**Kick-off: hydraulic box and pan folding machine**

Small sheet-metal shops make trays, enclosures and panels from standard sheet 1830 mm wide. Their hand folders are too weak for it, and folding by hand tires the operator. We want a hydraulic folding machine that clamps the sheet, swings its overhang up, and can also fold the last side of a box. It should be middle-priced; we plan 150 a year.

**Work**
- Steel sheet to 3 mm thick and 400 MPa, over the full 1830 mm, with flanges down to 30 mm.
- Any angle to 120 degrees, preset by the operator and equal along the fold within 1 degree.
- Clamp opening of at least 60 mm. The clamping edge can be set back by up to 20 mm for thick sheet and large radii.
- Boxes 100 to 1500 mm wide, in steps of 30 mm or less, with sides 75 mm high, however far back the box runs.
- Whatever is taken off the clamp to suit a box weighs no more than 15 kg a piece.
- A rear stop for sheet edges 150 to 1200 mm from the fold.
- Three right-angle folds a minute.

**Operator and safety**
- One operator, with both hands free for the sheet.
- Letting go of a control stops the motion. A burst hose must not drop anything.

**Site**
- Dry, dusty indoor workshops.
- 400 V three-phase from a 16 A socket; no compressed air.
- The sheet lies 920 mm above the floor, level with the customers' tables.
- No wider than 3000 mm, to fit the usual bay.
- No more than 3000 kg with oil, for a three-tonne forklift.

Processes and suppliers are open.

---

## What a full sheet asks

The worst fold in the brief takes a plastic moment of 400 × 1830 × 3² / 4 = 1650 N m. Sheet comes over thickness and over strength, so I rate the machine for 3.5 mm: 2240 N m. On a 25 mm flange the apron then pushes with 2240 / 0.025 = 90 kN. I allow 120 kN on the clamping noses, an estimate still to be tested.

## Holding the sheet down

The beam rocks on two rear pivots, 448 mm behind the noses, and is pulled down 300 mm in front of them. Each end needs 120 × 448 / 300 / 2 = 90 kN; the beam's weight brings that to about 88 kN.

| Option | At the brief's limits | Result |
|---|---|---|
| Beam lifted straight up | Upright guides at both ends must carry the folding thrust, on top of the slides for setback | Rejected |
| Rocking beam, a cylinder at each end | About 55 kN each on the rod's side, so 100 mm bores at 120 bar; they need synchronising, and a leak loosens the grip in mid-fold | Rejected |
| Rocking beam, one cylinder, cross shaft with two eccentrics | One 63 mm bore; both ends move together | Chosen |

At dead centre the links pull straight through the shaft's axis, so the cylinder doesn't hold the folding load. With the beam set back 25 mm they lean, and pull 3.4 mm beside the axis; whether friction alone then holds the shaft is still to be calculated. A 33 mm throw turned through 120 degrees lifts the links' upper pins 50 mm and the noses 77 mm.

The links overhang the side plates. The shaft steps to 55 mm inside each eccentric, where it sees 88 kN × 30 mm / 16,300 mm³ = 162 MPa. In the side plate's bearing, 74 mm from the link, the full 70 mm sees 88 kN × 74 mm / 33,700 mm³ = 193 MPa, so the shaft is 42CrMo4. Quenched and tempered, it yields at about 650 MPa at this size; fatigue at the step's fillet needs its own sum before release. Six bronze bushes carry it: two in the side plates, two beside the crank, and two 161 mm inboard of the side plates' bearings that take the overhang's moment.

## Swinging the apron

One cylinder at one end would need 1650 / 0.047 = 35 kN at the start, an 80 mm bore at 90 bar, and would send the whole moment into the apron at that end, as twist. I use two 63 mm cylinders, one at each hinge. At 90 bar each pushes 28 kN. Their arm is 47 mm with the apron down, which gives 2640 N m, and reaches 203 mm on the way. The 372 mm stroke swings the apron 135 degrees.

## Keeping the fold straight

Bed, beam and apron are long and loaded along their length. Each has a V truss of 50 × 25 bar with an M27 screw that crowns it. Bed and beam also have a 20 mm tie rod. Jack screws set the apron's edge 0.5 mm below the bed.

## Fingers for boxes

The clamping edge is 17 loose fingers: 6 of 76, 3 of 102, 6 of 127 and 2 of 153 mm, together 1830 mm. They combine in steps of about 25 mm. A finger with holder, keeper and clamp has a section of about 11,000 mm², so the widest set weighs 13 kg. Wider fingers would soon pass 15 kg.

Each sole rises 1 degree toward the heel, so the nose grips. The holder hangs under a lip 85 mm above the bed, and its tail sits in a grooved heel. That heel hangs to 57 mm above the bed and limits deep boxes. Its underside must rise by 20 mm, to clear 75 mm sides by 2. The holders slide in under the lip, so lip and floor plate must rise with it and the fingers be made taller; their strength, their weight and the room they leave for the fold have to be worked out again.

## Setback and rear stop

Each rear pivot is a nut whose square block slides 25 mm in a saddle, moved by an M30 × 2 screw and a handwheel. The screw locks itself, and its solid head takes the thrust.

The stop bar rides on two slotted arms with 660 mm of travel. Its straps have two holes for the bar and can be turned round, so four overlapping ranges cover 120 to 1505 mm.

## Oil and control

A 14 cm³ pump at 1440 rpm gives about 19 L/min. A right-angle fold takes 256 mm of stroke at 51 mm/s, or 5 s. With clamping, return and lifting, the machine moves for about 13 s a fold.

Three pedals fold, close and lift. Every motion is hold-to-run. A holding valve screwed into the loaded port of each cylinder carries beam and apron if a hose bursts. A dial arm, set by hand, trips a switch at the chosen angle.

## Materials and processes

At 150 a year, patterns and dies don't pay for pieces this large. Plate is cut and welded, then bored on the finished weldment so that the bearings line up.

| Pieces | Material | Process and what it asks |
|---|---|---|
| Side plates, bed, beam, apron, hinge legs | S355 | Plasma or flame cut, welded; machining left for seats and bores |
| Channels, bearers, rails | S235 | Sawn from stock sections, drilled in jigs |
| Tank | S235 | Laser cut, folded, welded |
| Fingers | 42CrMo4 | Milled; nose induction hardened, then ground |
| Bed edge bar, apron insert bar | C45 | Working edge induction hardened and ground; both unscrew |
| Holders, keepers, clamps | C45 | Sawn from flat bar, milled |
| Cross shaft, eccentrics, beam and hinge pins | 42CrMo4 | Turned; shaft and eccentrics ground |
| Saddles, pivot cheeks, crank | C45 | Milled or bored, seats in one set-up |
| Pivot nuts | GJS-600 | Turned and milled; sliding faces ground |
| Shaft, link and hinge bushes | CuSn12, CuAl10 | Turned from tube, pressed in |
| Cylinder barrels; rods | S355; C45 | Honed tube; turned, ground and chromed |
| Covers, cabinet, console | DC01 | Laser cut and folded |

Bought: motor, pump, coupling, valves, filter, hoses, seals, switchgear, pedals, handwheels and fasteners.

## Order of assembly

1. Weld, machine and paint the frame, beam and apron; press in the bushes.
2. Fit the edge bar, then thread the cross shaft through the crank and fit the clamp cylinder.
3. Bolt on the saddles with their nuts and screws, lower the beam, then add cheeks, eccentrics, links and beam pins.
4. Slide on the fingers and fit the front cover.
5. Pin in the folding cylinders, hang the apron, fit the dial and its switch.
6. Slide in the power unit from behind; add cabinet, console and pedals; connect and fill.
7. Fit the rear stop and panel, then adjust.

## Check against the brief

| Target | Verdict |
|---|---|
| 3 mm, 400 MPa, 1830 mm | Met: 2640 N m at the weakest point of the swing, or 2450 with the second relief valve, against 1650 and about 150 for the apron's weight |
| 30 mm flange | Met by the 25 mm load case; nose force to be tested |
| 120 degrees | The apron reaches 135; room for the fold at the taller fingers to be worked out |
| Within 1 degree along the fold | To be tested, once the trusses are set |
| Opening 60 mm | Met: 77 |
| Setback 20 mm | Met: 25 |
| Box widths | Met: steps of about 25 mm from 76 |
| Sides 75 mm high at any depth | **Missed**: 85 mm pass under the lip, but only 57 mm once the box runs back more than 256 mm |
| Loose pieces 15 kg | 13 kg as drawn; with taller fingers, to be worked out |
| Rear stop 150 to 1200 mm | Met: 120 to 1505, by resetting the straps |
| Three folds a minute | Met on paper: 13 s of motion leaves 7 s for handling; to be tested with the light curtain |
| Hands free | Pedals leave both free; how they hold the sheet at the light curtain has to be worked out |
| Stop on release, burst hose | Provided for; to be tested |
| 16 A socket, no compressed air | Met: 4 kW motor, about 9 A in all; nothing runs on air |
| Dry, dusty workshop | Provided for by door seal, rod wipers and oil filter; the cabinet to be tested for dust |
| Sheet at 920 mm | Met: the bed's edge bar tops out at 920 |
| Width 3000 mm | Met: about 2670 over hose elbow and console handle; the pedals stand loose |
| 3000 kg | Met by estimate: 2300 kg with oil |
| Middle price | Not costed; parts and hours must be priced before release |

Weak spots, all still open:
- The fold line has no guard; safety rests on hold-to-run control and the emergency stop. A light curtain must stop beam and apron when anyone reaches in; how a hand-held sheet passes it has to be worked out, and it may cost handling time.
- The 90 bar limit protects the hinges only near the start. Their estimated limit is 6200 N m, while the cylinders reach 56 kN × 0.203 m = 11,400 N m in mid-swing, so a jam there can bend them. From 10 degrees on, a second relief valve must hold the pressure to 44 bar, a tenth below the 90 × 6200 / 11,400 = 49 bar that would reach the estimated limit. At 10 degrees the arm is 89.5 mm: 90 bar gives 56 kN × 0.0895 m = 5000 N m just before the change, and 44 bar gives 27.4 kN × 0.0895 m = 2450 N m just after it. Lifting the apron takes about 150 of that, and seals and back pressure take more, so the 2240 I rate for isn't shown. How the valve fits the manifold, which switch calls it in, and how much later it may do so, has to be worked out.
- Nothing links the two setback handwheels; the operator must turn both alike. Each saddle needs a scale to show the setting, which isn't in the model yet.

To do next. None of this is in the model that follows, and all three hold up its release:
1. Measure how fast beam and apron stop, and place the curtain to suit.
2. Try the lower pressure against a blocked apron.
3. Redraw beam and fingers, and pass a deep box under the heel.

design.py (build123d, millimetres) builds the pieces and their assembly, and ends with product, the parts list, where each made piece names the folder of its shop programs. Its other words: bodies: what moves as one, the first standing still; joins: how the copies of a body hold; joints: a tree, each at 0 in the pose drawn; after: joints that move first; holds_by: the pair that keeps a setting, or hand, or load; stops: copies that meet at the end of a range; loops: pins that close a linkage; couples: gears, screws, belts and cables; followers: pushed along until they touch; order: each copy with the way it comes from, and how far; show: about six seconds of the product at work; beside: lies by the product; carries: the load of its use; yearly: how many are made in a year; spec: the ratings, loads, sizes and flows of such a product; turn: leaves its place by turning; aside: pushed off its place meanwhile; drives: what moves each axis; tools: tool points with their payload; harnesses: wires and cables with their ends, holds and runs, cut to length; fills: oil, gas, sand, potting or vacuum in a vessel, not drawn. Part 1 of 7:

FILE: design.py
"""Hydraulic box and pan folder for 1830 x 3.5 mm steel sheet."""

from math import asin, atan2, cos, degrees, hypot, radians, sin, sqrt, tan

from build123d import *


def sind(a):
    return sin(radians(a))


def cosd(a):
    return cos(radians(a))


def tand(a):
    return tan(radians(a))


# ---------------------------------------------------------------- sizes
# x runs along the fold line from the middle, y to the rear from the fold line.
# A name that ends in _Z is mostly a height above the floor, one that ends in _H a height above the fold line or a piece's own height.
FOLD_Z = 920
FINGERS = {76: 6, 102: 3, 127: 6, 153: 2}  # width: count, from the left
LENGTH = sum(w * n for w, n in FINGERS.items())
FOLD_ANGLE, SETBACK, LIFT_STROKE, BEAM_SWING = 135, 25, 169, 10
SIDES = (-1, 1)
HANDS = (("left", 1, -1), ("right", 2, 1))  # name, copy number, side
PLAY, TIGHT, CORNER_GAP = 0.06, 0.05, 0.5  # off a running shaft; onto a pressed bush; between folded flanges
PIN_TIGHT = 0.02  # off the hole that grips a dowel pin
DRESS_R = 3  # on the cut edges of end plates, links and hinges

# Frame
SIDE_X, SIDE_T = 1026, 25
INSIDE, OUTSIDE = SIDE_X - SIDE_T / 2, SIDE_X + SIDE_T / 2
TOE_Y, NECK_Y, STEP_Y, REAR_Y = -262, 47, 578, 640
KNEE_Z, NECK_Z, STEP_Z, SEAT_Z, SIDE_TOP_Z = 220, 470, 775, 860, 905
SLING_SLOT = (-203, 218)
FOOT_X, FOOT_Y, FOOT_W, FOOT_L, FOOT_T = 1022, 218, 250, 980, 15
FOOT_HOLE_X, FOOT_HOLE_Y = 85, 440
HOSE_HOLE, HOSE_HOLE_D = (548, 95), 70
CHANNEL_H, CHANNEL_W, CHANNEL_T, CHANNEL_Z = 100, 50, 6, 74
CHANNEL_TOP_Z = CHANNEL_Z + CHANNEL_H / 2
FRONT_CHANNEL_Y = -88
COVER_T, COVER_TOP_Z, COVER_BENDS_Z, COVER_FOOT_Z = 2, 560, (392, 128), 20
COVER_SCREW, COVER_SCREWS_X, COVER_TOP_SCREWS_X, COVER_TOP_SCREW_Z = 6, (-985, -490, 0, 490, 985), (-750, -250, 250, 750), 535
PANEL_X, PANEL_POST = 478, 25
PANEL_TOP_SCREW = (PANEL_X - PANEL_POST / 2, REAR_Y - COVER_T - PANEL_POST / 2, STEP_Z)
PANEL_SCREWS_Z, PANEL_LOW_SCREW = (38, 390, 750), (455, 45)

# Bed
BED_T, BED_H, BED_FRONT, BED_REAR = 25, -25, 20, 400
EDGE_W, EDGE_T, EDGE_GAP = 120, 30, 0.5
EDGE_SCREWS = [(x, 50) for x in range(-855, 856, 190)]
WEB_Y, WEB_T, WEB_H = 75, 25, -450
WEB_BACK = WEB_Y + WEB_T
BRACES_X, BRACE_W, BRACE_T = (-680, -330, 330, 680), 55, 25
BED_BRACE_FOOT, BED_BRACE_ANGLE = 170, 57

# Trusses and tie rods, from the middle of the free edge of the plate that they lie on
TRUSS_W, TRUSS_T, TRUSS_RISE = 50, 25, 149
LOW_TRUSS_ANGLE, LOW_TRUSS_L, TOP_TRUSS_ANGLE, TOP_TRUSS_L = 23.5, 820, 28, 843
CROWN_D, CROWN_L, SOCKET_D, SOCKET_L = 27, 185, 40, 110
TIE_D, TIE_BEND, TIE_X, TIE_INSET, TIE_LIFT, TIE_TAIL = 20, 60, 810, 80, 32, 45
TIE_PITCH, BEAM_TIE_YAW, BED_TIE_YAW = 14, 7, 19.5
TIE_LUG_T, TIE_THREAD_L, CROWN_THREAD_L, POST_D = 25, 70, 130, 40
TIE_SEAT, POST_NOTCH, STUB_T, STUB_BACK, STUB_NOSE, STUB_JAW = 24, 17, 25, 60, 20, 40

# Clamping beam
END_T, END_LOW_H = 45, 40
BEAM_X, END_OUT = SIDE_X - END_T / 2, SIDE_X + END_T / 2
LIFT_HOLE, RATING_PLATE, RATING_RIVETS = (172, 302), (383, 288), [(a * 93, b * 30) for a in SIDES for b in SIDES]
LIP_Y, LIP_W, LIP_H, LIP_T, LIP_X = 142, 30, 85, 32, 917
BEAM_SLOPE, FRONT_W, FRONT_T, NOTCH_X = 60, 400, 20, 912
FLOOR_SLOPE, FLOOR_W, FLOOR_T = 3, 388, 25
WEDGE = BEAM_SLOPE - FLOOR_SLOPE
BEAM_BRACE_FOOT, BEAM_BRACE_ANGLE = 288, 61
RIB_FOOT, RIB_T, RIB_W = 200, 20, 100
SLEEVE_D, SLEEVE_X, SLEEVE_L, SLEEVE_OIL_HOLE = 95, 963, 96, 20

# Fingers
FINGER_H, FINGER_HEEL, TAIL_Y, TAIL_H, NOSE_R, TAIL_ROOT_R = 55, 69, 93, 35, 0.5, 2
SOLE_RELIEF = 1  # degrees; the thickest sheet tips the beam by less than half of it
KEY_RIB_Y, KEY_RIB_H = 81, 60
KEY_GROOVE, KEY_GROOVE_H = (KEY_RIB_Y - NOSE_R, TAIL_Y), KEY_RIB_H + 0.5
KEEPER_TOE, KEEPER_STEP, KEEPER_HEEL, KEEPER_REAR, KEEPER_LOW_H, KEEPER_RELIEF_H = FINGER_HEEL + 4, TAIL_Y + 0.5, 116, 123, 24, FINGER_H - 1
HOLDER_REAR, HOLDER_STEP, HOLDER_STEP_H = 270, 255, 70
HEEL_Y, HEEL_W, HEEL_LOW_H = HOLDER_STEP + 1, 40, 57
HEEL_GROOVE = [(HEEL_Y, HOLDER_STEP_H - 1), (HEEL_Y + 2, HOLDER_STEP_H), (HOLDER_REAR + 1, HOLDER_STEP_H), (HOLDER_REAR + 1, LIP_H + 0.1), (HEEL_Y + 2, LIP_H + 0.1), (HEEL_Y, LIP_H + 1)]
CLAMP_Y, CLAMP_REAR, CLAMP_H, HOOK_H = 118, 168, 129, LIP_H + LIP_T + 1
KEEPER_SCREW_Y, CLAMP_SCREW_Y, GRIP_SCREW_Y, FINGER_SCREW_INSET = 107, 130, 156, 18
FINGER_PIN_Y, FINGER_PIN_D, FINGER_PIN_L, FINGER_PIN_OUT = 74, 6, 16, 6
FINGER_WIDTHS = [w for w, n in FINGERS.items() for _ in range(n)]
FINGER_ROW = [(sum(FINGER_WIDTHS[:k]) + w / 2 - LENGTH / 2, w) for k, w in enumerate(FINGER_WIDTHS)]
FINGER_SCREWS_X = [x + s * (w / 2 - FINGER_SCREW_INSET) for x, w in FINGER_ROW for s in SIDES]

# Rear pivots and setback
PIVOT_Y, PIVOT_Z, PIVOT_D = 448, 910, 60
BLOCK_W, BLOCK_D, BLOCK_SLOT_R = 62, 74, 10  # the pivot nut's slide block over flats and corners, and the corners of its slot
GREASE_X, GREASE_D, GREASE_DEPTH = 18.5, 3, 1
CHEEK_T, CHEEK_W, CHEEK_LOW, CHEEK_TOP = 25, 150, -56, 108
CHEEK_SCREWS = [(y, z) for z in (62, 89) for y in (-50, 0, 50)]  # from the pivot
CHEEK_DOWELS, CHEEK_DOWEL_D, CHEEK_DOWEL_L = [(s * 25, 75.5) for s in SIDES], 20, 80
SADDLE_W, SADDLE_FRONT, SADDLE_REAR, SADDLE_TOES, SADDLE_SCREWS, TOE_T = END_T - 1, -83, 95, (-123, 130), (-108, 115), 18
SADDLE_DOWELS, DOWEL_D, DOWEL_L = (-55, 78), 12, 40
WHEEL_Y, WHEEL_D, WHEEL_HUB_Y, WHEEL_BORE, WHEEL_PIN_Y, WHEEL_CRANK_R = 642, 200, 610, 16, 616, 82
SEAT_FRONT, COLLAR_T, THRUST_T = PIVOT_Y + SADDLE_TOES[0] - 10, 16, 1.5
SETBACK_THREAD, SETBACK_SPAN, SETBACK_SEATS, SETBACK_STEP, SETBACK_HEAD = (30, 2), (-31, 57), (32, 22), 60, (44, 12)
COLLAR_AT, COLLAR_THREAD, SETBACK_COLLAR_D = SADDLE_REAR + THRUST_T + COLLAR_T / 2, 20, 36

# Clamp drive
SHAFT_Y, SHAFT_Z = 148, 825
SHAFT_D, SHAFT_PLAY, SHAFT_SEAT, SHAFT_END_D, SHAFT_STEP_X, SHAFT_ROOT_R = 70, 0.08, 78, 55, 1055, 5
BOSS_L, BOSS_R, SHAFT_BEARER_X = 30, 55, 850
SHAFT_CORNER = (WEB_BACK - SHAFT_Y, FOLD_Z + BED_H - BED_T - SHAFT_Z)  # where web and bed plate meet, from the shaft
THROW, ECCENTRIC_D, RING_SEAT, RING_D = 33, 130, 136, 184
ECCENTRIC_X, ECCENTRIC_L, ECCENTRIC_Z = OUTSIDE + 0.5, 73, SHAFT_Z - THROW
SHAFT_END_X = ECCENTRIC_X + ECCENTRIC_L - 0.5
KEY_W, KEY_H, KEY_L, KEY_FLOOR, KEY_ROOF = 16, 10, 50, SHAFT_END_D / 2 - 6, SHAFT_END_D / 2 + 4.3  # DIN 6885
CRANK_KEY_W, CRANK_KEY_H, CRANK_KEY_L, CRANK_KEY_FLOOR, CRANK_KEY_ROOF = 20, 12, 56, SHAFT_D / 2 - 7.5, SHAFT_D / 2 + 4.9  # DIN 6885
CRANK_KEY_ANGLE, CRANK_KEY_SLIDE, CRANK_SCREW_L = 45, 25, 16
LINK_X, LINK_T, LINK_W, LINK_TOP_Z, NIPPLE_ANGLE = 1085, 50, 100, 1135, 30
BEAM_PIN_Z, BEAM_PIN_D, BEAM_PIN_SEAT, SQUARE_H, SQUARE_OUT = 1035, 50, 58, 52, 1162
TIP_SEAT_D, TIP_SEAT = 24.5, 5
LINK_SLOT = (LINK_TOP_Z - ECCENTRIC_Z - 150, LINK_TOP_Z - ECCENTRIC_Z - 35, 10)  # from, to, corner radius
STUD_Z, STUD_D, STUD_SEAT, STUD_FLAT, LIFT_SCREW_X = 922, 45, 40, 19, 1136
CAP_D, COLLAR_D, ECCENTRIC_COLLAR = 64, 150, LINK_X - LINK_T / 2 - ECCENTRIC_X - 0.5
DRIVE_X, DRIVE_GAP, DRIVE_CHEEK_T = 140, 130, 20
CRANK_R, CRANK_T, CRANK_ANGLE = 100, 60, -74  # from straight down, toward the rear
ANCHOR_R, ANCHOR_ANGLE = 525, 58
CRANK_PIN = (SHAFT_Y + CRANK_R * sind(CRANK_ANGLE), SHAFT_Z - CRANK_R * cosd(CRANK_ANGLE))
CLAMP_BASE = (SHAFT_Y + ANCHOR_R * sind(ANCHOR_ANGLE), SHAFT_Z - ANCHOR_R * cosd(ANCHOR_ANGLE))
CLAMP_SPAN = hypot(CLAMP_BASE[0] - CRANK_PIN[0], CLAMP_BASE[1] - CRANK_PIN[1])
CLAMP_TILT = degrees(atan2(CLAMP_BASE[0] - CRANK_PIN[0], CRANK_PIN[1] - CLAMP_BASE[1]))
FORK_L, FORK_W, FORK_GAP, FORK_DEPTH, FORK_THROAT, FORK_ROOT = 140, 96, CRANK_T + 2, 44, 114, 10

# Apron and its hinges
APRON_T, APRON_H, APRON_DROP = 25, -450, 0.5
APRON_FLAT_X, APRON_CORNER = 725, 250
TONGUE_X, TONGUE_TOP_H, TONGUE_LOW_H = 1060, -82, -335
INSERT_T, INSERT_H, INSERT_SCREWS_X, INSERT_SCREW_H = 10, -80.2, range(-700, 701, 280), -40
ANGLE_LEG, ANGLE_T, ANGLE_BOLTS_X, ANGLE_BOLT_H, ANGLE_RIBS_X = 80, 8, range(-840, 841, 280), -62, (-906, -237, 237, 906)
STIFFENER_X, STIFFENER_T, STIFFENER_H, STIFFENER_PITCH = 945, 20, -173, 36
STIFFENER_SCREWS_X, STIFFENER_END_X = (-450, 0, 450), 930
KNUCKLE_R, HINGE_PIN_D, HINGE_SEAT = 48, 30, 38
HINGE_X, LEG_T, OUTER_LEG_T, LEG_FRONT = 963, 50, 40, -58
INNER_LEG_X, MIDDLE_LEG_X, OUTER_LEG_X = HINGE_X + LEG_T / 2, HINGE_X + 1.5 * LEG_T, HINGE_X + 2 * LEG_T + OUTER_LEG_T / 2
HINGE_OUT = OUTER_LEG_X + OUTER_LEG_T / 2
LEG_FOOT_H, LEG_LOW_H, LEG_HEEL, JACK_Y = -343, -370, 11, -12
LEG_BROW, LEG_THROAT = 152, 298  # where a leg leaves its knuckle, in degrees up from the rear
INNER_BOLTS_H, MIDDLE_BOLTS_H, ADJUSTERS_H = (-118, -218, -294), (-142, -294), (-91, -191, -266)
HINGE_BOLTS = [(s * x, h) for s in SIDES for x, row in ((INNER_LEG_X, INNER_BOLTS_H), (MIDDLE_LEG_X, MIDDLE_BOLTS_H)) for h in row]
RING_T = 24

# Cylinders: 63 bore, 32 rod; their own z runs from the base's pin toward the rod
BORE, BARREL_D, ROD_D, PIN_D, PIN_SEAT, LUG_R = 63, 75, 32, 25, 32, 28
ROD_THREAD, ROD_THREAD_L, CLEVIS_L, CLEVIS_W, CLEVIS_DEPTH, CLEVIS_LOCK = (24, 2), 30, 69, 76, 48, 16
CLEVIS_GAP, CLEVIS_NOSE, CLEVIS_BEVEL, CLEVIS_THROAT, CLEVIS_ROOT = OUTER_LEG_T + 1, 23, 11, 31, 2
PIN_WASHER_D, PIN_SINK = 32, 5  # a fold pin's washer is sunk in the inboard cheek, clear of the side plate
LUG_Y, LUG_H = 33, -200
FOLD_BASE, PAD_T, ANCHOR_T = (297, 92), 40, 30
FOLD_SPAN = hypot(FOLD_BASE[0] - LUG_Y, FOLD_Z + LUG_H - FOLD_BASE[1])
FOLD_TILT = degrees(atan2(FOLD_BASE[0] - LUG_Y, FOLD_Z + LUG_H - FOLD_BASE[1]))
FLANGE_D, FLANGE_T, BASE_NOSE, BASE_SEAM, BASE_PORT = 79, 10, 31, 96, (35, 72)
HEAD_PORT_R, PORT_SEAT_D, OIL_WAY_D, HOLDING_VALVE_L = 53, 28, 8, 40

# Inside the cylinders. A groove is (start, width, diameter), from the end toward the base.
FOLD_FLOOR, FOLD_STROKE, FOLD_ROD_L = 132, 372, 480  # the pistons meet the heads at the full fold
FOLD_TRAVEL = FOLD_FLOOR + FOLD_STROKE + FOLD_ROD_L + CLEVIS_L - FOLD_SPAN
CUSHION_BORE, CUSHION_D, CUSHION_L, CUSHION_DEPTH = 16, 15.7, 18, 25
BASE_WAY_D, BYPASS_D, BYPASS_Y = 10, 6, 19
CLAMP_FLOOR, CLAMP_STROKE, CLAMP_ROD_L = 25, LIFT_STROKE + 0.5, 262.5
CLAMP_PORT, CLAMP_OIL_WAY, BARREL_RECESS = (44, 11), 22, 2
PISTON_L, PISTON_D, PISTON_BORE, NUT_POCKET, PISTON_THREAD = 32, BORE - 0.4, 22, (44, 15), (20, 1.5)
PISTON_BANDS, PISTON_SEAL, PISTON_O_RING = [(3, 5.6, 58), (23.4, 5.6, 58)], (13.9, 4.2, 52), (22, 2.65, 25.2)
HEAD_L, HEAD_BORE, HEAD_NOSE, HEAD_PILOT, HEAD_THREAD, HEAD_PORT_AT = 56, ROD_D + 0.3, (50, 11), 29, (68, 1.5), 5
HEAD_SEAT = HEAD_L - FLANGE_T
HEAD_O_RING, HEAD_RELIEF, BARREL_RELIEF = (14, 4.7, 57.4), (HEAD_SEAT - 3, 3, 65.5), (-21, 3, 68.5)
ROD_BAND, ROD_SEAL, WIPER, WIPER_MOUTH = (5, 25, 37), (36, 6.3, 40), (50, 4, 40), 37
FOLD_HEAD, CLAMP_HEAD = FOLD_FLOOR + PISTON_L + FOLD_STROKE, CLAMP_FLOOR + PISTON_L + CLAMP_STROKE

# Angle dial and switches
DIAL_D, DIAL_T, DIAL_CENTRE_D, SCALE_T, DIAL_WASHER_T, DIAL_HUB_T = 156, 6, 84, 5, 2, 12
INDEX_T, INDEX_R, INDEX_SPREAD, INDEX_NECK, INDEX_MARK = 2, 102, 29, 20, (82, 93)
DIAL_X = HINGE_OUT + DIAL_HUB_T + INDEX_T
STAY_R, STAY_ANGLE, STAY_D, STAY_RELIEF, STAY_L = 70, 150, 14, (-2, 2, 6.2), DIAL_X + DIAL_T - SCALE_T - OUTSIDE
STAY_AT = (STAY_R * sind(STAY_ANGLE), STAY_R * cosd(STAY_ANGLE))
DIAL_SCREWS = [(-28, -18), (28, 18)]
ARM_X, ARM_T, ARM_R, ARM_ANGLE = DIAL_X + DIAL_T + DIAL_WASHER_T, 6, 90, 36
SET_ANGLE, ARM_STOP_R, ARM_STOP_D = 90, 14, 6
TICK_R, TICK_W, TICK_DEPTH = DIAL_D / 2 - 2, 1.5, 0.5
TICK_ANGLES, POINTER_R, POINTER_ANGLE, POINTER_ROOT = range(0, FOLD_ANGLE + 1, 5), 50, 25, 30
# A tick is (degrees up from the rear, inner radius, outer radius). The apron's index reads the outer row; with the apron down, the arm's pointer sets the fold on the inner one.
TICKS = [*[(90 - angle, TICK_R - (7 if angle % 15 else 13), TICK_R) for angle in TICK_ANGLES],
         *[(90 - ARM_ANGLE - POINTER_ANGLE - SET_ANGLE + angle, POINTER_R - 2, POINTER_R + (4 if angle % 15 else 9)) for angle in TICK_ANGLES]]
SWITCH_X, SWITCH_Y, SWITCH_Z, SWITCH_ROLLER, SWITCH_SCREWS = 1170, 108, 845, (-35, 22), (66, 88)
BRACKET_Y, BRACKET_Z, BRACKET_T = 194, 675, 6
BRACKET_SCREWS, BRACKET_GLAND = [(218, 660), (244, 660)], (1139, 218)
LIMIT_T, LIMIT_STROKE, LIMIT_REACH, LIMIT_ROLLER_D, LIMIT_SCREWS = 21, 3, 19, 8, [(30, -57), (30, -17)]  # the plunger switches; they change over when pressed by 1
HOME_Z, HOME_SPARE, HOME_CABLE, HOME_CABLE_D = 562, 1.5, (985, 630), 25
STRIKER_AT = (INSIDE - LIMIT_T / 2 - INNER_LEG_X, LEG_HEEL, HOME_Z - FOLD_Z)
CAM_R, CAM_T, CAM_RISE, CAM_FLANK, CAM_TIP_R, CLAMP_SPARE = 42, 12, 3, 30, 4, 1

# Console
SWIVEL_X, SWIVEL_Y, SWIVEL_Z, SWIVEL_GAP, SWIVEL_LUG_T, SWIVEL_PLATE_T = 1085, 362, 500, 65, 12, 10
SWIVEL_SCREWS = [(a * 34, b * 71) for b in SIDES for a in SIDES]
SWIVEL_HUB_L, SWIVEL_LOCK, SWIVEL_SLOT, CONSOLE_SWING, CONSOLE_TURN = 64.5, 25, 3, 8, 30
ARM_SEAT, HUB_WAY_Y, HUB_WAY_D, HUB_SLEEVE_X, HUB_SLEEVE_L, ARM_WAY_D, ARM_ACCESS_D, CONSOLE_INLET_D = 24, 14.5, 13, -18, 16, 25, 32, 16
CONSOLE_ARM_L, CONSOLE_POST_X, CONSOLE_POST_Y, CONSOLE_Z, CONSOLE_TILT = 262, 222, 18, 1125, 34
CONSOLE_W, CONSOLE_L, CONSOLE_H, CONSOLE_T = 150, 215, 106, 3
CONSOLE_SCREWS = [(a * (CONSOLE_W / 2 - CONSOLE_T - 6), b * (CONSOLE_L / 2 - CONSOLE_T - 6)) for a in SIDES for b in SIDES]
CONTROLS = {"selector": (-42, -48), "stop": (42, -48), "lamp": (-42, 50), "start": (42, 50), "lever": (0, 0)}
HANDLE_SPAN, HANDLE_Z, STOP_COLLAR_T = 110, 48, 1

# Pedal unit
PEDALS_X, PEDALS_Y, PEDAL_BASE_T, PEDAL_PITCH = 1372, -288, 6, 115
HOOD_W, HOOD_L, HOOD_H, HOOD_T, HOOD_SLOPE = 410, 196, 158, 2, 5
PEDAL_Y, PEDAL_PIVOT, PEDAL_SCREWS_Y, PEDAL_TRAVEL = 10, (108, 32), (45, 140), 9
CARRY_Y, CARRY_L, PEDAL_GLAND, HOOD_MOUNT_Z = 136, 265, (-177, -120), -55
PEDAL_COIL, PEDAL_COIL_R, PEDAL_COIL_TURNS, PEDAL_COIL_RISE = (-75, 385), 115, 3, 15
PEDAL_CORNERS, PEDAL_COVER_SCREWS, PEDAL_H = [(s * 192, 10) for s in SIDES], [(s * 27, 104) for s in SIDES], 50

# Back gauge
GAUGE_X, GAUGE_Z, GAUGE_TUBE, GAUGE_ARM_L, GAUGE_PLATE_T = 450, 872, 50, 715, 10
GAUGE_FROM, GAUGE_TRAVEL, GAUGE_Y, STRAP_L, STRAP_NOSE, STRAP_T = 438, 660, 780, 420, 26, 12
TENON_W, TENON_SPAN, SLIDER_L = 14, 18, 2 * (GAUGE_FROM - BED_REAR - GAUGE_PLATE_T)
GAUGE_STUD_H, WING_NUT_H, WING_NUT_SEAT = 20, 14, (26, 4)  # the nut is sunk in the strap, so that both end below the bed's face
RAMP_L, RAMP_W, RAMP_H, RAMP_DIP = 85, 12, 22, 1.5
GAUGE_SCREW_X, STOP_BAR_L, STOP_BAR = 45, 1520, 25

# Cabinet; its own x runs to the machine's left, y up and z to the rear
CABINET_X, CABINET_Y, CABINET_Z = 767, 440, 479
DOOR_W, DOOR_H, DOOR_D, CABINET_D, CABINET_T, SEAL_T, SEAL_SQUEEZE, CABINET_RIM, CABINET_RIM_T = 400, 580, 20, 200, 2, 7, 2, 12, 4
CABINET_WALL_H = CABINET_D - CABINET_T - SEAL_T + SEAL_SQUEEZE - CABINET_RIM_T
CABINET_SCREWS = [(x, y) for y in (-240, 268) for x in (-150, 150)]
DOOR_PIN, DOOR_HINGES, KNUCKLE_L, CLIP_AT = (206, 182), (-230, 230), 30, 30.2
ISOLATOR, DOOR_LOCK = (-18, 215), (-146, 12)
CATCH_T, CATCH_FLAT, CATCH_LEAD, CATCH_RISE = 3, 10, 22, 3.5
PLUG_AT, PLUG_D = (820, 685), 64

# Switchgear
GEAR_PLATE_LIFT, GEAR_PLATE_T, DIN_X, DIN_RAILS, DIN_L = 15, 4, -18, (160, -18, -168), 300
DUCTS_Y, DUCT_W, DUCT_H, DUCT_T = (245, 70, -105), 30, 60, 1.5
TRUNK_X, TRUNK_W, TRUNK_L = 154, 40, DUCTS_Y[0] - DUCTS_Y[2] + DUCT_W
SLOT_PITCH, SLOT_W, SLOT_COUNT, WIRE_H, TERMINAL_W = 24, 11, 12, 30, 6
SLOTS_X = [(k - (SLOT_COUNT - 1) / 2) * SLOT_PITCH for k in range(SLOT_COUNT)]
RAIL_SCREWS_X, TRUNK_SCREWS_Y = [s * (DIN_L / 2 - 8) for s in SIDES], (-120, 120)
LARGE_INLETS = {"console": (-126, 51), "pedals": (-90, 51), "motor": (90, 51), "angle": (-72, 83)}
SMALL_INLETS = {"up": (-54, 51), "down": (-18, 51), "close": (18, 51), "lift": (54, 51), "home": (-36, 83), "clamp": (0, 83), "earth": (115, 130)}
MAINS_INLETS = {"mains": (66, 81)}
WALL_X, WALL_STUD, DOOR_STUD, WALL_MOUNT, DOOR_MOUNTS = DOOR_W / 2 - 3 - CABINET_T, (-210, 130), (110, 110), (-80, 150), {(160, 150): 0, (80, 215): 90}
FRAME_STUD_X = 545
# Each device: rail, slot, (width, height, depth), pitch of its terminals, the nets at its top and at its bottom. A relay's terminals are 11 14 12 21 and 22 24 A1 A2.
SWITCHGEAR = {
    "Power supply-1": (0, 2, (40, 100, 110), 8, "+24V 0V", "3L1 3L2 PE"),
    "Control breaker-1": (0, 5, (36, 82, 75), 18, "1L1 1L2", "3L1 3L2"),
    "Contactor-1": (0, 7, (45, 78, 92), 10, "2L1 2L2 2L3 RUN", "U V W 0V"),
    "Motor breaker-1": (0, 9, (45, 90, 85), 14, "1L1 1L2 1L3", "2L1 2L2 2L3"),
    "Relay-4": (1, 10, (27, 76, 72), 6, "IDLE Y_LIFT - CLOSE", "CLOSING - LIFTING 0V"),
    "Relay-3": (1, 8, (27, 76, 72), 6, "RUN Y_CLOSE - RISE", "LIFTING - CLOSING 0V"),
    "Relay-2": (1, 6, (27, 76, 72), 6, "IDLE Y_DOWN - BELOW", "READY SPENT DOWN 0V"),
    "Relay-1": (1, 4, (27, 76, 72), 6, "RUN Y_UP IDLE -", "- - UP 0V"),
    "Relay-5": (1, 2, (27, 76, 72), 6, "FOLD SPENT - READY", "UP - SPENT 0V"),
    "Safety relay-1": (1, 0, (22.5, 100, 115), 5, "+24V S11 S12 S34", "0V S21 S22 RUN"),
}
# Each strip: its first slot, and the cores of the cables that end on it, from the left.
STRIPS = {
    "Control terminals-1": (0, {"console": "+24V 0V S11 S12 S21 S22 S34 RUN FOLD LOWER SPENT PE", "pedals": "RUN FOLD CLOSE LIFT", "angle": "CLAMPED BELOW SPENT", "up": "Y_UP 0V",
                                "home": "LOWER DOWN LIFT RISE", "down": "Y_DOWN 0V", "clamp": "FOLD CLAMPED", "close": "Y_CLOSE 0V", "lift": "Y_LIFT 0V"}),
    "Power terminals-1": (9, {"mains": "L1 L2 L3 PE", "motor": "U V W PE"}),
}
STRIP_H, STRIP_D, ISOLATOR_PITCH, ISOLATOR_WIRES_Z = 48, 56, 14, -45
EARTH_FLANGE_T, RING_LUG_T, EARTH_LUGS = 4, 0.8, (3, 1, 1, 1)
BRIDGE_SPAN, BRIDGE_FOOT, BRIDGE_H, BRIDGE_W, BRIDGE_T, MOUNT_H = 22, 14, 18, 20, 2, 6

# Power unit
TANK_X, TANK_Y, TANK_L, TANK_W, TANK_H, TANK_T = -240, 390, 1120, 450, 350, 3
BEARER_T, BEARERS_X = 15, [TANK_X + s * (TANK_L / 2 + 5) for s in SIDES]
TANK_Z = CHANNEL_TOP_Z
TANK_SCREWS = [(s * (TANK_L / 2 + 22), y) for s in SIDES for y in (-170, 170)]
RIM_T, GASKET_T, GASKET_SQUEEZE, LID_T = 8, 2.5, 0.5, 8
LID_Z = TANK_Z + TANK_H + RIM_T + GASKET_T - GASKET_SQUEEZE + LID_T
LID_SCREWS = [(x, s * (TANK_W / 2 - 16)) for s in SIDES for x in range(-544, 545, 272)] + [(s * 544, -90) for s in SIDES]
HATCHES_X, HATCH_Z, HATCH_OPENING, HATCH_D, HATCH_RING_T, HATCH_T = (-400, 70), 200, 200, 260, 10, 5  # a clean-out on each side of the baffle
HATCH_SCREWS = [((HATCH_OPENING + HATCH_D) / 4 * cosd(a), (HATCH_OPENING + HATCH_D) / 4 * sind(a)) for a in range(0, 360, 45)]
MOTOR_AT, MOTOR_H, RISER_T, RISER_L = (-120, 70), 112, 20, 190  # the flange's seat, from the middle of the lid
MOTOR_DRAW = 80  # how far the motor slides back to bare the coupling
MOTOR_FEET = [(x, z) for x in (-95, 95) for z in (-70, -210)]  # IEC 112M feet
FLANGE_HOLES = [(107.5 * cosd(a), 107.5 * sind(a)) for a in (45, 135, 225, 315)]  # IEC 112 B5
BELL_L, MOTOR_SHAFT_D, MOTOR_SHAFT_L = 125, 28, 60
HUB_D, HUB_L, HUB_GAP, HUB_SCREW_Z, SPIDER_T, SPIDER_HOLE, JAWS, LOBE_W = 55, 30, 18, 45, 14, 27, 3, 11  # jaw hub 24, spider 24
TAPER_D, TAPER_FROM, TAPER_TO, PUMP_SHAFT_L, PUMP_THREAD = 17.4, 11, 28, 39.5, (12, 1.5)  # group 2 pump: taper 1 in 8, measured from its face
BOX_Z, BOX_W, BOX_FLOOR, BOX_TOP, BOX_INLET = -110, 110, 112, 155, 132  # the motor's terminal box
BOX_LID_T, TOOTHED_T = 4, 0.6
BOX_SCREWS = [(a * (BOX_W / 2 - 7), b * (BOX_W / 2 - 7)) for a in SIDES for b in SIDES]
BOX_STUDS, BOARD_TOP = {net: (-22, BOX_Z + z) for net, z in zip(("U", "V", "W", "PE"), range(-30, 31, 20))}, 126
PUMP_HOLES = [(s * 35.75, y) for s in SIDES for y in (32.4, -63.8)]  # group 2 pump
PUMP_PORT = (66, -16, 65)
MANIFOLD_AT, MANIFOLD_W, MANIFOLD_L, MANIFOLD_H = (-480, 70), 100, 240, 80
MANIFOLD_SCREWS = [(a * 16, b * 99) for a in SIDES for b in SIDES]
STATIONS = (20, -50)  # clamp, fold
NG6_SCREWS = [(21.5, -15.5), (-19, -16.25), (-19, 16.25), (21.5, 15.5)]  # ISO 4401 NG6, from the middle of its ports
NG6_PORTS, NG6_PIN = {"T": (0, -10.4), "A": (8.8, 0), "B": (-8.7, 0), "P": (0, 10.4)}, (-11.5, 16.25)
SANDWICH_H, VALVE_H, COIL_X, O_RING_SEAT = 40, 50, 60, (12.8, 1.4)
GALLERY_D, LONG_GALLERY_D, FEED_LEVEL, WORK_LEVEL, LINK_LEVEL = 8, 10.5, 56, 32, 14
INLET, GAUGE_PORT_Y, BRANCH_X, RELIEF_X, RETURN_Y = (30, 59), 83, 32, -33.5, -80
PORT_DEPTH, CAVITY_08, CAVITY_NOSE = 13, (19.05, 1.588), (12.7, 29)
FILTER_AT, FILTER_SCREWS, FILTER_PORT, FILTER_PORT_ANGLE = (-190, -80), [(s * 45, 0) for s in SIDES], (48, 38), 215  # it lifts out between the bed's tie rod and the bell housing
BREATHER_AT, BAFFLE_X, SUCTION_D, SUCTION_HOLE_D = (510, 130), -250, 26.9, 36
LEVEL_AT, DRAIN_AT, EYES_AT = (250, 250), (-380, 30), [(-380, -110), (-385, 150), (500, 30)]

# ---------------------------------------------------------------- places
X, Y, Z, O = Vector(1, 0, 0), Vector(0, 1, 0), Vector(0, 0, 1), (0, 0, 0)
FOLD = Pos(0, 0, FOLD_Z)
LIP_CORNER = FOLD * Pos(0, LIP_Y + LIP_W, LIP_H + LIP_T)
BEAM_FRONT = LIP_CORNER * Rot(BEAM_SLOPE, 0, 0)
BEAM_FLOOR = LIP_CORNER * Rot(FLOOR_SLOPE, 0, 0)
FLOOR_SOLE = Plane(FOLD.inverse() * BEAM_FLOOR).offset(-FLOOR_T)
BEAM_CORNER = BEAM_FLOOR * Pos(0, FRONT_T / sind(WEDGE), 0)
BED_CORNER = FOLD * Pos(0, WEB_BACK, BED_H - BED_T) * Rot(-90, 0, 0)
BEAM_EDGE = BEAM_FRONT * Pos(0, FRONT_W, -FRONT_T) * Rot(0, 180, 0)
BED_EDGE = FOLD * Pos(0, WEB_BACK, WEB_H) * Rot(-90, 0, 0)
APRON_EDGE = FOLD * Pos(0, 0, APRON_H) * Rot(-90, 0, 0)
TRUSSES = [(BED_EDGE, LOW_TRUSS_ANGLE), (APRON_EDGE, LOW_TRUSS_ANGLE), (BEAM_EDGE, TOP_TRUSS_ANGLE)]
TIES = [(BED_EDGE, BED_TIE_YAW), (BEAM_EDGE, BEAM_TIE_YAW)]
FOLD_CYLINDERS = [Pos(s * OUTER_LEG_X, *FOLD_BASE) * Rot(FOLD_TILT, 0, 0) for s in SIDES]
CLAMP_CYLINDER = Pos(DRIVE_X, *CLAMP_BASE) * Rot(CLAMP_TILT, 0, 0)
LINK_NIPPLE = Vector(0, cosd(NIPPLE_ANGLE), sind(NIPPLE_ANGLE))
CYLINDERS = [*FOLD_CYLINDERS, CLAMP_CYLINDER]
HEADS = [c * Pos(0, 0, z) for c, z in zip(CYLINDERS, (FOLD_HEAD, FOLD_HEAD, CLAMP_HEAD))]
HEAD_PORTS = [head * Pos(0, HEAD_PORT_R, HEAD_PORT_AT) * Rot(-90, 0, 0) for head in HEADS]
FOLD_BASES = [c * Rot(0, 0, 90 - 90 * s) for s, c in zip(SIDES, FOLD_CYLINDERS)]
RODS = [*[base * Pos(0, 0, FOLD_SPAN - CLEVIS_L) for base in FOLD_BASES], CLAMP_CYLINDER * Pos(0, 0, CLAMP_SPAN - FORK_L)]
PISTONS = [rod * Pos(0, 0, -length) for rod, length in zip(RODS, (FOLD_ROD_L, FOLD_ROD_L, CLAMP_ROD_L))]
CRANK = Pos(DRIVE_X, SHAFT_Y, SHAFT_Z) * Rot(CRANK_ANGLE, 0, 0)
CRANK_KEYS = [Rot(180 + s * CRANK_KEY_ANGLE, 0, 0) for s in SIDES]
END_KEYS = [Plane(X * s * SHAFT_END_X, x_dir=X * s, z_dir=Y * k).location for s in SIDES for k in SIDES]
DIAL_ARM = FOLD * Pos(ARM_X, 0, 0) * Rot(-ARM_ANGLE, 0, 0)
SWITCH = Pos(SWITCH_X, SWITCH_Y, SWITCH_Z)
DRIVE_FACE_X = DRIVE_X + DRIVE_GAP / 2 + DRIVE_CHEEK_T
HOME_SWITCH = Pos(INSIDE, LEG_HEEL + LIMIT_REACH + HOME_SPARE, HOME_Z)
CLAMP_SWITCH = Plane((DRIVE_FACE_X, SHAFT_Y, SHAFT_Z - CAM_R - CAM_RISE - CLAMP_SPARE - LIMIT_REACH), x_dir=-X, z_dir=-Y).location
SHAFT_CAM = Pos(DRIVE_FACE_X + LIMIT_T / 2, SHAFT_Y, SHAFT_Z)
SWIVEL = Pos(SWIVEL_X, SWIVEL_Y, SWIVEL_Z)
CONSOLE_ARM = SWIVEL * Rot(0, 0, CONSOLE_SWING)
CONSOLE = CONSOLE_ARM * Pos(CONSOLE_POST_X, 0, CONSOLE_Z - SWIVEL_Z) * Rot(CONSOLE_TILT, 0, 0) * Pos(0, -CONSOLE_POST_Y, 0)
PEDALS = Pos(PEDALS_X, PEDALS_Y, PEDAL_BASE_T)
HOOD = PEDALS * Pos(0, 0, HOOD_H) * Rot(-HOOD_SLOPE, 0, 0)
PEDAL_ROW = [PEDALS * Pos(k * PEDAL_PITCH, PEDAL_Y, 0) for k in (-1, 0, 1)]
CABINET = Plane((CABINET_X, CABINET_Y, CABINET_Z), x_dir=-X, z_dir=Y).location
GEAR = CABINET * Pos(0, 0, CABINET_T + GEAR_PLATE_LIFT + GEAR_PLATE_T)
RAILS, DUCTS = ([GEAR * Pos(DIN_X, y) for y in rows] for rows in (DIN_RAILS, DUCTS_Y))
TRUNK = GEAR * Pos(TRUNK_X, DUCTS_Y[1]) * Rot(0, 0, 90)
MAINS_PLUG = Pos(*PLUG_AT, PLUG_D / 2) * Rot(0, -90, 0)
TANK = Pos(TANK_X, TANK_Y, TANK_Z)
LID = Pos(TANK_X, TANK_Y, LID_Z)
MOTOR = LID * Plane((*MOTOR_AT, RISER_T + MOTOR_H), x_dir=-Y, z_dir=-X).location
PUMP = MOTOR * Pos(0, 0, BELL_L)
SUCTION_AT = (MOTOR_AT[0] - BELL_L - PUMP_PORT[2], MOTOR_AT[1] + PUMP_PORT[0])
SUCTION_TOP, SUCTION_L = RISER_T + MOTOR_H + PUMP_PORT[1] - 10, 345
MANIFOLD = LID * Pos(*MANIFOLD_AT)
FILTER = LID * Pos(*FILTER_AT)
FILTER_INLET = Rot(0, 0, FILTER_PORT_ANGLE) * Pos(FILTER_PORT[0], 0, FILTER_PORT[1]) * Rot(0, 90, 0)


def aim(at, way):
    """A place whose z points along way."""
    return Plane(at, z_dir=way).location


def spot(place, *at):
    return (place * Pos(*at)).position


def way(place, along):
    return spot(place, along) - place.position


def outward(side, x, y, z):
    """On the left or right, with z pointing away from the machine's middle."""
    return Pos(side * x, y, z) * Rot(0, 90 * side, 0)


def inward(side, x, y, z):
    return Pos(side * x, y, z) * Rot(0, -90 * side, 0)


def handed(side, x, y, z):
    """On the left or right, upright, with x pointing away from the machine's middle."""
    return Pos(side * x, y, z) * Rot(0, 0, 90 - 90 * side)


def tie_lug(edge, yaw, side):
    return edge * Pos(side * TIE_X, -TIE_INSET, 0) * Rot(0, 0, 90 - side * (90 - yaw))


def tie_shape(yaw):
    """A tie rod's half angle, the tilt of its plane, and how far its bend lies from the line of its lugs."""
    run, lift = TIE_X * tand(yaw), TIE_X / cosd(yaw) * tand(TIE_PITCH)
    angle = degrees(atan2(hypot(run, lift), TIE_X))
    return angle, degrees(atan2(lift, run)), hypot(run, lift) - TIE_BEND * (1 / cosd(angle) - 1)


def tie_place(edge, yaw):
    return edge * Pos(0, -TIE_INSET, TIE_LIFT) * Rot(-tie_shape(yaw)[1], 0, 0)


def tie_seat(edge, yaw, width):
    """The centre of a straight seat of this width, on whose two ends the inside of the rod's bend bears."""
    inside = TIE_BEND - TIE_D / 2
    return spot(tie_place(edge, yaw), 0, inside - sqrt(inside**2 - (width / 2) ** 2) - (TIE_SEAT - TIE_D) / 2 - tie_shape(yaw)[2], 0)


def brace_place(corner, x, foot, angle):
    return corner * Pos(x, foot, 0) * Rot(180 - angle, 0, 0)


BED_TIE_SEAT, BEAM_TIE_SEAT = (tie_seat(*tie, width) for tie, width in zip(TIES, (STUB_T, POST_D - 2)))
POST_TOP = spot(BEAM_EDGE, 0, -32, SOCKET_D)
POST_REACH = BEAM_TIE_SEAT - POST_TOP
POST = Pos(POST_TOP) * Rot(degrees(atan2(POST_REACH.Y, -POST_REACH.Z) - asin(((POST_D + TIE_SEAT) / 2 - POST_NOTCH) / POST_REACH.length)), 0, 0)
POST_SEAT = spot(POST.inverse(), BEAM_TIE_SEAT)

# ---------------------------------------------------------------- features
CUT = Mode.SUBTRACT
ON_BASE = (Align.CENTER, Align.CENTER, Align.MIN)
PITCH = {4: 0.7, 5: 0.8, 6: 1, 8: 1.25, 10: 1.5, 12: 1.75, 16: 2, 20: 2.5, 24: 3, 27: 3}
CLEAR = {4: 4.5, 5: 5.5, 6: 6.6, 8: 9, 10: 11, 12: 13.5, 16: 18}
G14, G38, G12, G34 = (13.16, 1.337), (16.66, 1.337), (20.96, 1.814), (26.44, 1.814)  # pipe threads: diameter, pitch


def prism(axis, corners, start, end, rounds=(), mode=Mode.ADD):
    """Extrudes an outline of corners (u, v) or (u, v, radius), with circles (u, v, radius) added, along "x", "y" or "z"."""
    plane, along = {"x": (Plane.YZ.offset(start), X), "y": (Plane.XZ.offset(-start), Y), "z": (Plane.XY.offset(start), Z)}[axis]
    points = [c[:2] for c in corners]
    if sum(a[0] * b[1] - a[1] * b[0] for a, b in zip(points, points[1:] + points[:1])) < 0:
        points.reverse()
    with BuildSketch(plane) as outline:
        if points:
            Polygon(*points, align=None)
        for u, v, radius in (c for c in corners if len(c) == 3):
            fillet(outline.vertices().sort_by_distance((u, v, 0))[0], radius)
        for u, v, radius in rounds:
            with Locations((u, v)):
                Circle(radius)
    extrude(outline.sketch, end - start, dir=along, mode=mode)


def oblong(u0, u1, v0, v1, *radius):
    return [(u0, v0, *radius), (u1, v0, *radius), (u1, v1, *radius), (u0, v1, *radius)]


def mirrored(half):
    """A whole outline from its half at positive u."""
    return half + [(-c[0], *c[1:]) for c in reversed(half)]


def block(x0, x1, y0, y1, z0, z1, mode=Mode.ADD):
    with Locations(((x0 + x1) / 2, (y0 + y1) / 2, (z0 + z1) / 2)):
        Box(abs(x1 - x0), abs(y1 - y0), abs(z1 - z0), mode=mode)


def boss(places, along, d, length, mode=Mode.ADD):
    with Locations(*[aim(p, along) for p in places]):
        Cylinder(d / 2, length, align=ON_BASE, mode=mode)


def hexagon(at, along, across, length, mode=Mode.ADD):
    with BuildSketch(Plane(at, z_dir=along)) as outline:
        RegularPolygon(across / 2, 6, major_radius=False)
    extrude(outline.sketch, length, mode=mode)


def drill(places, along, d, depth, blind=False, counterbore=None, countersink=None):
    boss(places, along, d, depth, CUT)
    if blind:
        with Locations(*[aim(Vector(p) + along * depth, along) for p in places]):
            Cone(d / 2, 0, 0.3 * d, align=ON_BASE, mode=CUT)
    if counterbore:
        boss(places, along, *counterbore, CUT)
    if countersink:
        with Locations(*[aim(p, along) for p in places]):
            Cone(countersink / 2, d / 2, (countersink - d) / 2, align=ON_BASE, mode=CUT)


def tap_drill(d, pitch):
    return round(d - pitch, 1) if d < 14 else round(4 * (d - pitch)) / 4


def tap(places, along, d, depth):
    """Blind tapped holes, drilled three pitches deeper than the thread."""
    drill(places, along, tap_drill(d, PITCH[d]), depth + 3 * PITCH[d], blind=True, counterbore=(d, depth))


def centre_hole(at, along):
    with Locations(aim(at, along)):
        Cone(4 * tand(30), 0, 4, align=ON_BASE, mode=CUT)


def turned(rows, mode=Mode.ADD):
    """Revolves an outline of (radius, z) about z."""
    with BuildSketch(Plane.XZ) as outline:
        Polygon(*rows, align=None)
    revolve(outline.sketch, Axis.Z, mode=mode)


def grooves(outside=(), inside=()):
    """Turned grooves about z, each as (start, width, diameter)."""
    for start, width, d in outside:
        turned(oblong(d / 2, d, start, start + width), CUT)
    for start, width, d in inside:
        drill([Z * start], Z, d, width)


def port_steps(d, pitch):
    """A port's thread and its tapping hole, as diameter and depth."""
    return [(d, PORT_DEPTH), (tap_drill(d, pitch), PORT_DEPTH + 3)]


def drill_oil_ways(ways):
    """Each drilling: mouth, way, diameter, depth, and the thread of its port, if it has one."""
    for at, along, d, depth, thread in ways:
        if thread:
            major, core = port_steps(*thread)
            drill([at], along, *core, blind=True, counterbore=major)
        drill([at], along, d, depth, blind=True)


def bent(points, d, radius, mode=Mode.ADD):
    """Round bar along a path with bends of one radius."""
    with BuildLine() as path:
        FilletPolyline(*points, radius=radius)
    with BuildSketch(Plane(points[0], z_dir=Vector(points[1]) - Vector(points[0]))) as section:
        Circle(d / 2)
    sweep(section.sketch, path.line, mode=mode)


def folded(path, t):
    """The section of a sheet that lies to the left of path, bent to an inside radius of one thickness."""
    points = [Vector(*p) for p in path]
    runs = [(b - a).normalized() for a, b in zip(points, points[1:])]
    near, far = [], []
    for p, a, b in zip(points, runs[:1] + runs, runs + runs[-1:]):
        q, turn = p + Z.cross(a + b) * (t / (1 + a.dot(b))), a.cross(b).Z
        radii = [(), ()] if abs(turn) < 1e-9 else [(2 * t,), (t,)] if turn > 0 else [(t,), (2 * t,)]
        near.append((p.X, p.Y, *radii[0]))
        far.append((q.X, q.Y, *radii[1]))
    return near + far[::-1]


def tray(width, length, height, t):
    """A sheet on z = 0 with four flanges folded up; the corners are relieved and stand open for the weld."""
    w, l = width / 2, length / 2
    prism("y", folded([(-w, height), (-w, 0), (w, 0), (w, height)], t), 2 * t - l, l - 2 * t)
    prism("x", folded([(-l, height), (-l, 0), (l, 0), (l, height)], t), 2 * t - w, w - 2 * t)
    for s in SIDES:
        block(s * w, s * (w - t), -l, l, 3 * t, height)
        block(t + CORNER_GAP - w, w - t - CORNER_GAP, s * l, s * (l - t), 3 * t, height)


def dress(piece):
    """Rounds the outline of both faces of a plate that lies across x."""
    faces = piece.faces().sort_by(Axis.X)
    fillet(faces[0].outer_wire().edges() + faces[-1].outer_wire().edges(), DRESS_R)


def square_tube(axis, size, wall, start, end):
    prism(axis, oblong(-size / 2, size / 2, -size / 2, size / 2, wall + 1), start, end)
    prism(axis, oblong(wall - size / 2, size / 2 - wall, wall - size / 2, size / 2 - wall, 1), start, end, mode=CUT)


def ring(outer, inner, length):
    with BuildPart() as piece:
        Cylinder(outer / 2, length, align=ON_BASE)
        Hole(inner / 2)
    return piece.part


def bush(seat, bore, length, oil_hole=None, tight=TIGHT):
    """A bronze bush with a lead-in at each end. It is bored over size by its interference, and closes to size in its seat."""
    r, inner = (seat + tight) / 2, (bore + tight) / 2
    with BuildPart() as piece:
        turned([(inner, 0), (r - 0.5, 0), (r, 1.5), (r, length - 1.5), (r - 0.5, length), (inner, length)])
        if oil_hole:
            drill([(0, 0, oil_hole[0])], oil_hole[1], 4, r)
    return piece.part


def brace(width, t, foot, angle, corner):
    """A flat bar mitred across a corner of two plates: it stands at angle, foot away from the corner."""
    far = 180 - corner - angle
    length = foot * sind(corner) / sind(far)
    with BuildPart() as piece:
        prism("x", [(0, 0), (length, 0), (length - t / tand(far), t), (t / tand(angle), t)], -width / 2, width / 2)
    return piece.part


# ---------------------------------------------------------------- standard parts
ACROSS = {5: 8, 6: 10, 8: 13, 10: 16, 12: 18, 16: 24, 20: 30, 24: 36, 27: 41}


def shank(d, length):
    return [(0, -length), (d / 2 - 0.5, -length), (d / 2, 0.5 - length)]


def hex_head(across, height):
    hexagon(O, Z, across, height)
    turned([(0, 0), (across * 0.49, 0), (across * 0.6, across * 0.07), (across * 0.6, height - across * 0.07), (across * 0.49, height), (0, height)], Mode.INTERSECT)


def cap_screw(d, length):
    head, key = {4: (7, 3), 5: (8.5, 4), 6: (10, 5), 8: (13, 6), 10: (16, 8), 12: (18, 10), 24: (36, 19)}[d]
    with BuildPart() as piece:
        turned([*shank(d, length), (d / 2, 0), (head / 2, 0), (head / 2, 0.9 * d), (head / 2 - 0.09 * d, d), (0, d)])
        hexagon((0, 0, d), -Z, key, 0.55 * d, CUT)
    return piece.part


def hex_screw(d, length):
    with BuildPart() as piece:
        hex_head(ACROSS[d], {6: 4, 8: 5.3, 10: 6.4, 12: 7.5, 16: 10, 24: 15}[d])
        turned([*shank(d, length), (d / 2, 0), (0, 0)])
    return piece.part


def button_screw(d, length):
    head, key = {4: (7.6, 2.5), 5: (9.5, 3), 6: (10.5, 4), 8: (14, 5)}[d]
    with BuildPart() as piece:
        turned([*shank(d, length), (d / 2, 0), (head / 2, 0), (head / 2, 0.08 * d), (head * 0.45, 0.22 * d), (head * 0.35, 0.41 * d), (head * 0.22, 0.55 * d), (0, 0.55 * d)])
        hexagon((0, 0, 0.55 * d), -Z, key, 0.33 * d, CUT)
    return piece.part


def sunk_screw(d, length):
    with BuildPart() as piece:
        turned([*shank(d, length), (d / 2, -0.62 * d), (1.12 * d, 0), (0, 0)])
        hexagon(O, -Z, {5: 3, 6: 4, 8: 5, 10: 6, 12: 8}[d], 0.44 * d, CUT)
    return piece.part


def set_screw(d, length):
    with BuildPart() as piece:
        turned([*shank(d, length), (d / 2, 0), (0, 0)])
        hexagon(O, -Z, d / 2, 0.39 * length, CUT)
    return piece.part

def nut(d):
    with BuildPart() as piece:
        hex_head(ACROSS[d], {5: 4.7, 6: 5.2, 8: 6.8, 10: 8.4, 12: 10.8, 16: 14.8, 20: 18, 24: 21.5, 27: 23.8}[d])
        Hole(d / 2)
    return piece.part


def washer(d):
    return ring(*{8: (16, 8.4, 1.6), 10: (20, 10.5, 2), 12: (24, 13, 2.5), 16: (30, 17, 3), 27: (50, 28, 4)}[d])


def toothed_washer(d):
    """Its teeth bite through paint and keep an earth joint tight."""
    r = (d + 5) / 2
    with BuildPart() as piece:
        Cylinder(r, TOOTHED_T, align=ON_BASE)
        Hole((d + 0.3) / 2)
        with PolarLocations(r, 8):
            Box(2.4, 1.2, 2, mode=CUT)
    return piece.part


def dowel(d, length):
    with BuildPart() as piece:
        Cylinder(d / 2, length, align=ON_BASE)
        chamfer(piece.edges().filter_by(GeomType.CIRCLE), d / 10)
    return piece.part


def make_eye_bolt():
    with BuildPart() as piece:  # DIN 580 M10
        turned([*shank(10, 17), (5, 0), (12.5, 0), (12.5, 4), (8, 8), (0, 8)])
        with Locations(Pos(0, 0, 23) * Rot(90, 0, 90)):
            Torus(17.5, 5)
    return piece.part


def make_drive_rivet():
    with BuildPart() as piece:
        turned([*shank(3, 8), (1.5, 0), (2.7, 0), (2.3, 1), (1.3, 1.6), (0, 1.8)])
    return piece.part


def make_grease_nipple():
    with BuildPart() as piece:
        turned([*shank(6, 5), (3, 0), (3, 3), (2, 5), (2, 7), (3.2, 8), (3.2, 9), (1.5, 11), (0, 11)])
        hexagon(O, Z, 7, 3)
    return piece.part


def make_gland(d):
    across, cap, top, bore = {12: (15, 8.4, 22, 6), 16: (19, 10.6, 25, 9), 20: (24, 13.4, 29, 12)}[d]
    with BuildPart() as piece:
        turned([(0, -8), (d / 2, -8), (d / 2, 2), (0.4 * across, 3), (0.4 * across, 5.5), (cap, 5.5), (cap, top - 6), (0.4 * across, top), (0, top)])
        hexagon(O, Z, across, 3.5)
        Hole(bore / 2)
    return piece.part


def grommet(hole, wall, bore, lip=4):
    r, t = hole / 2, wall / 2
    with BuildPart() as piece:
        turned([(bore / 2, -t - 2), (r + lip, -t - 2), (r + lip, -t), (r, -t), (r, t), (r + lip, t), (r + lip, t + 2), (bore / 2, t + 2)])
    return piece.part


def o_ring(bore, cord):
    with BuildPart() as piece:
        Torus((bore + cord) / 2, cord / 2)
    return piece.part


def thin_nut(d, across, height):
    with BuildPart() as piece:
        hexagon(O, Z, across, height)
        Hole(d / 2)
    return piece.part
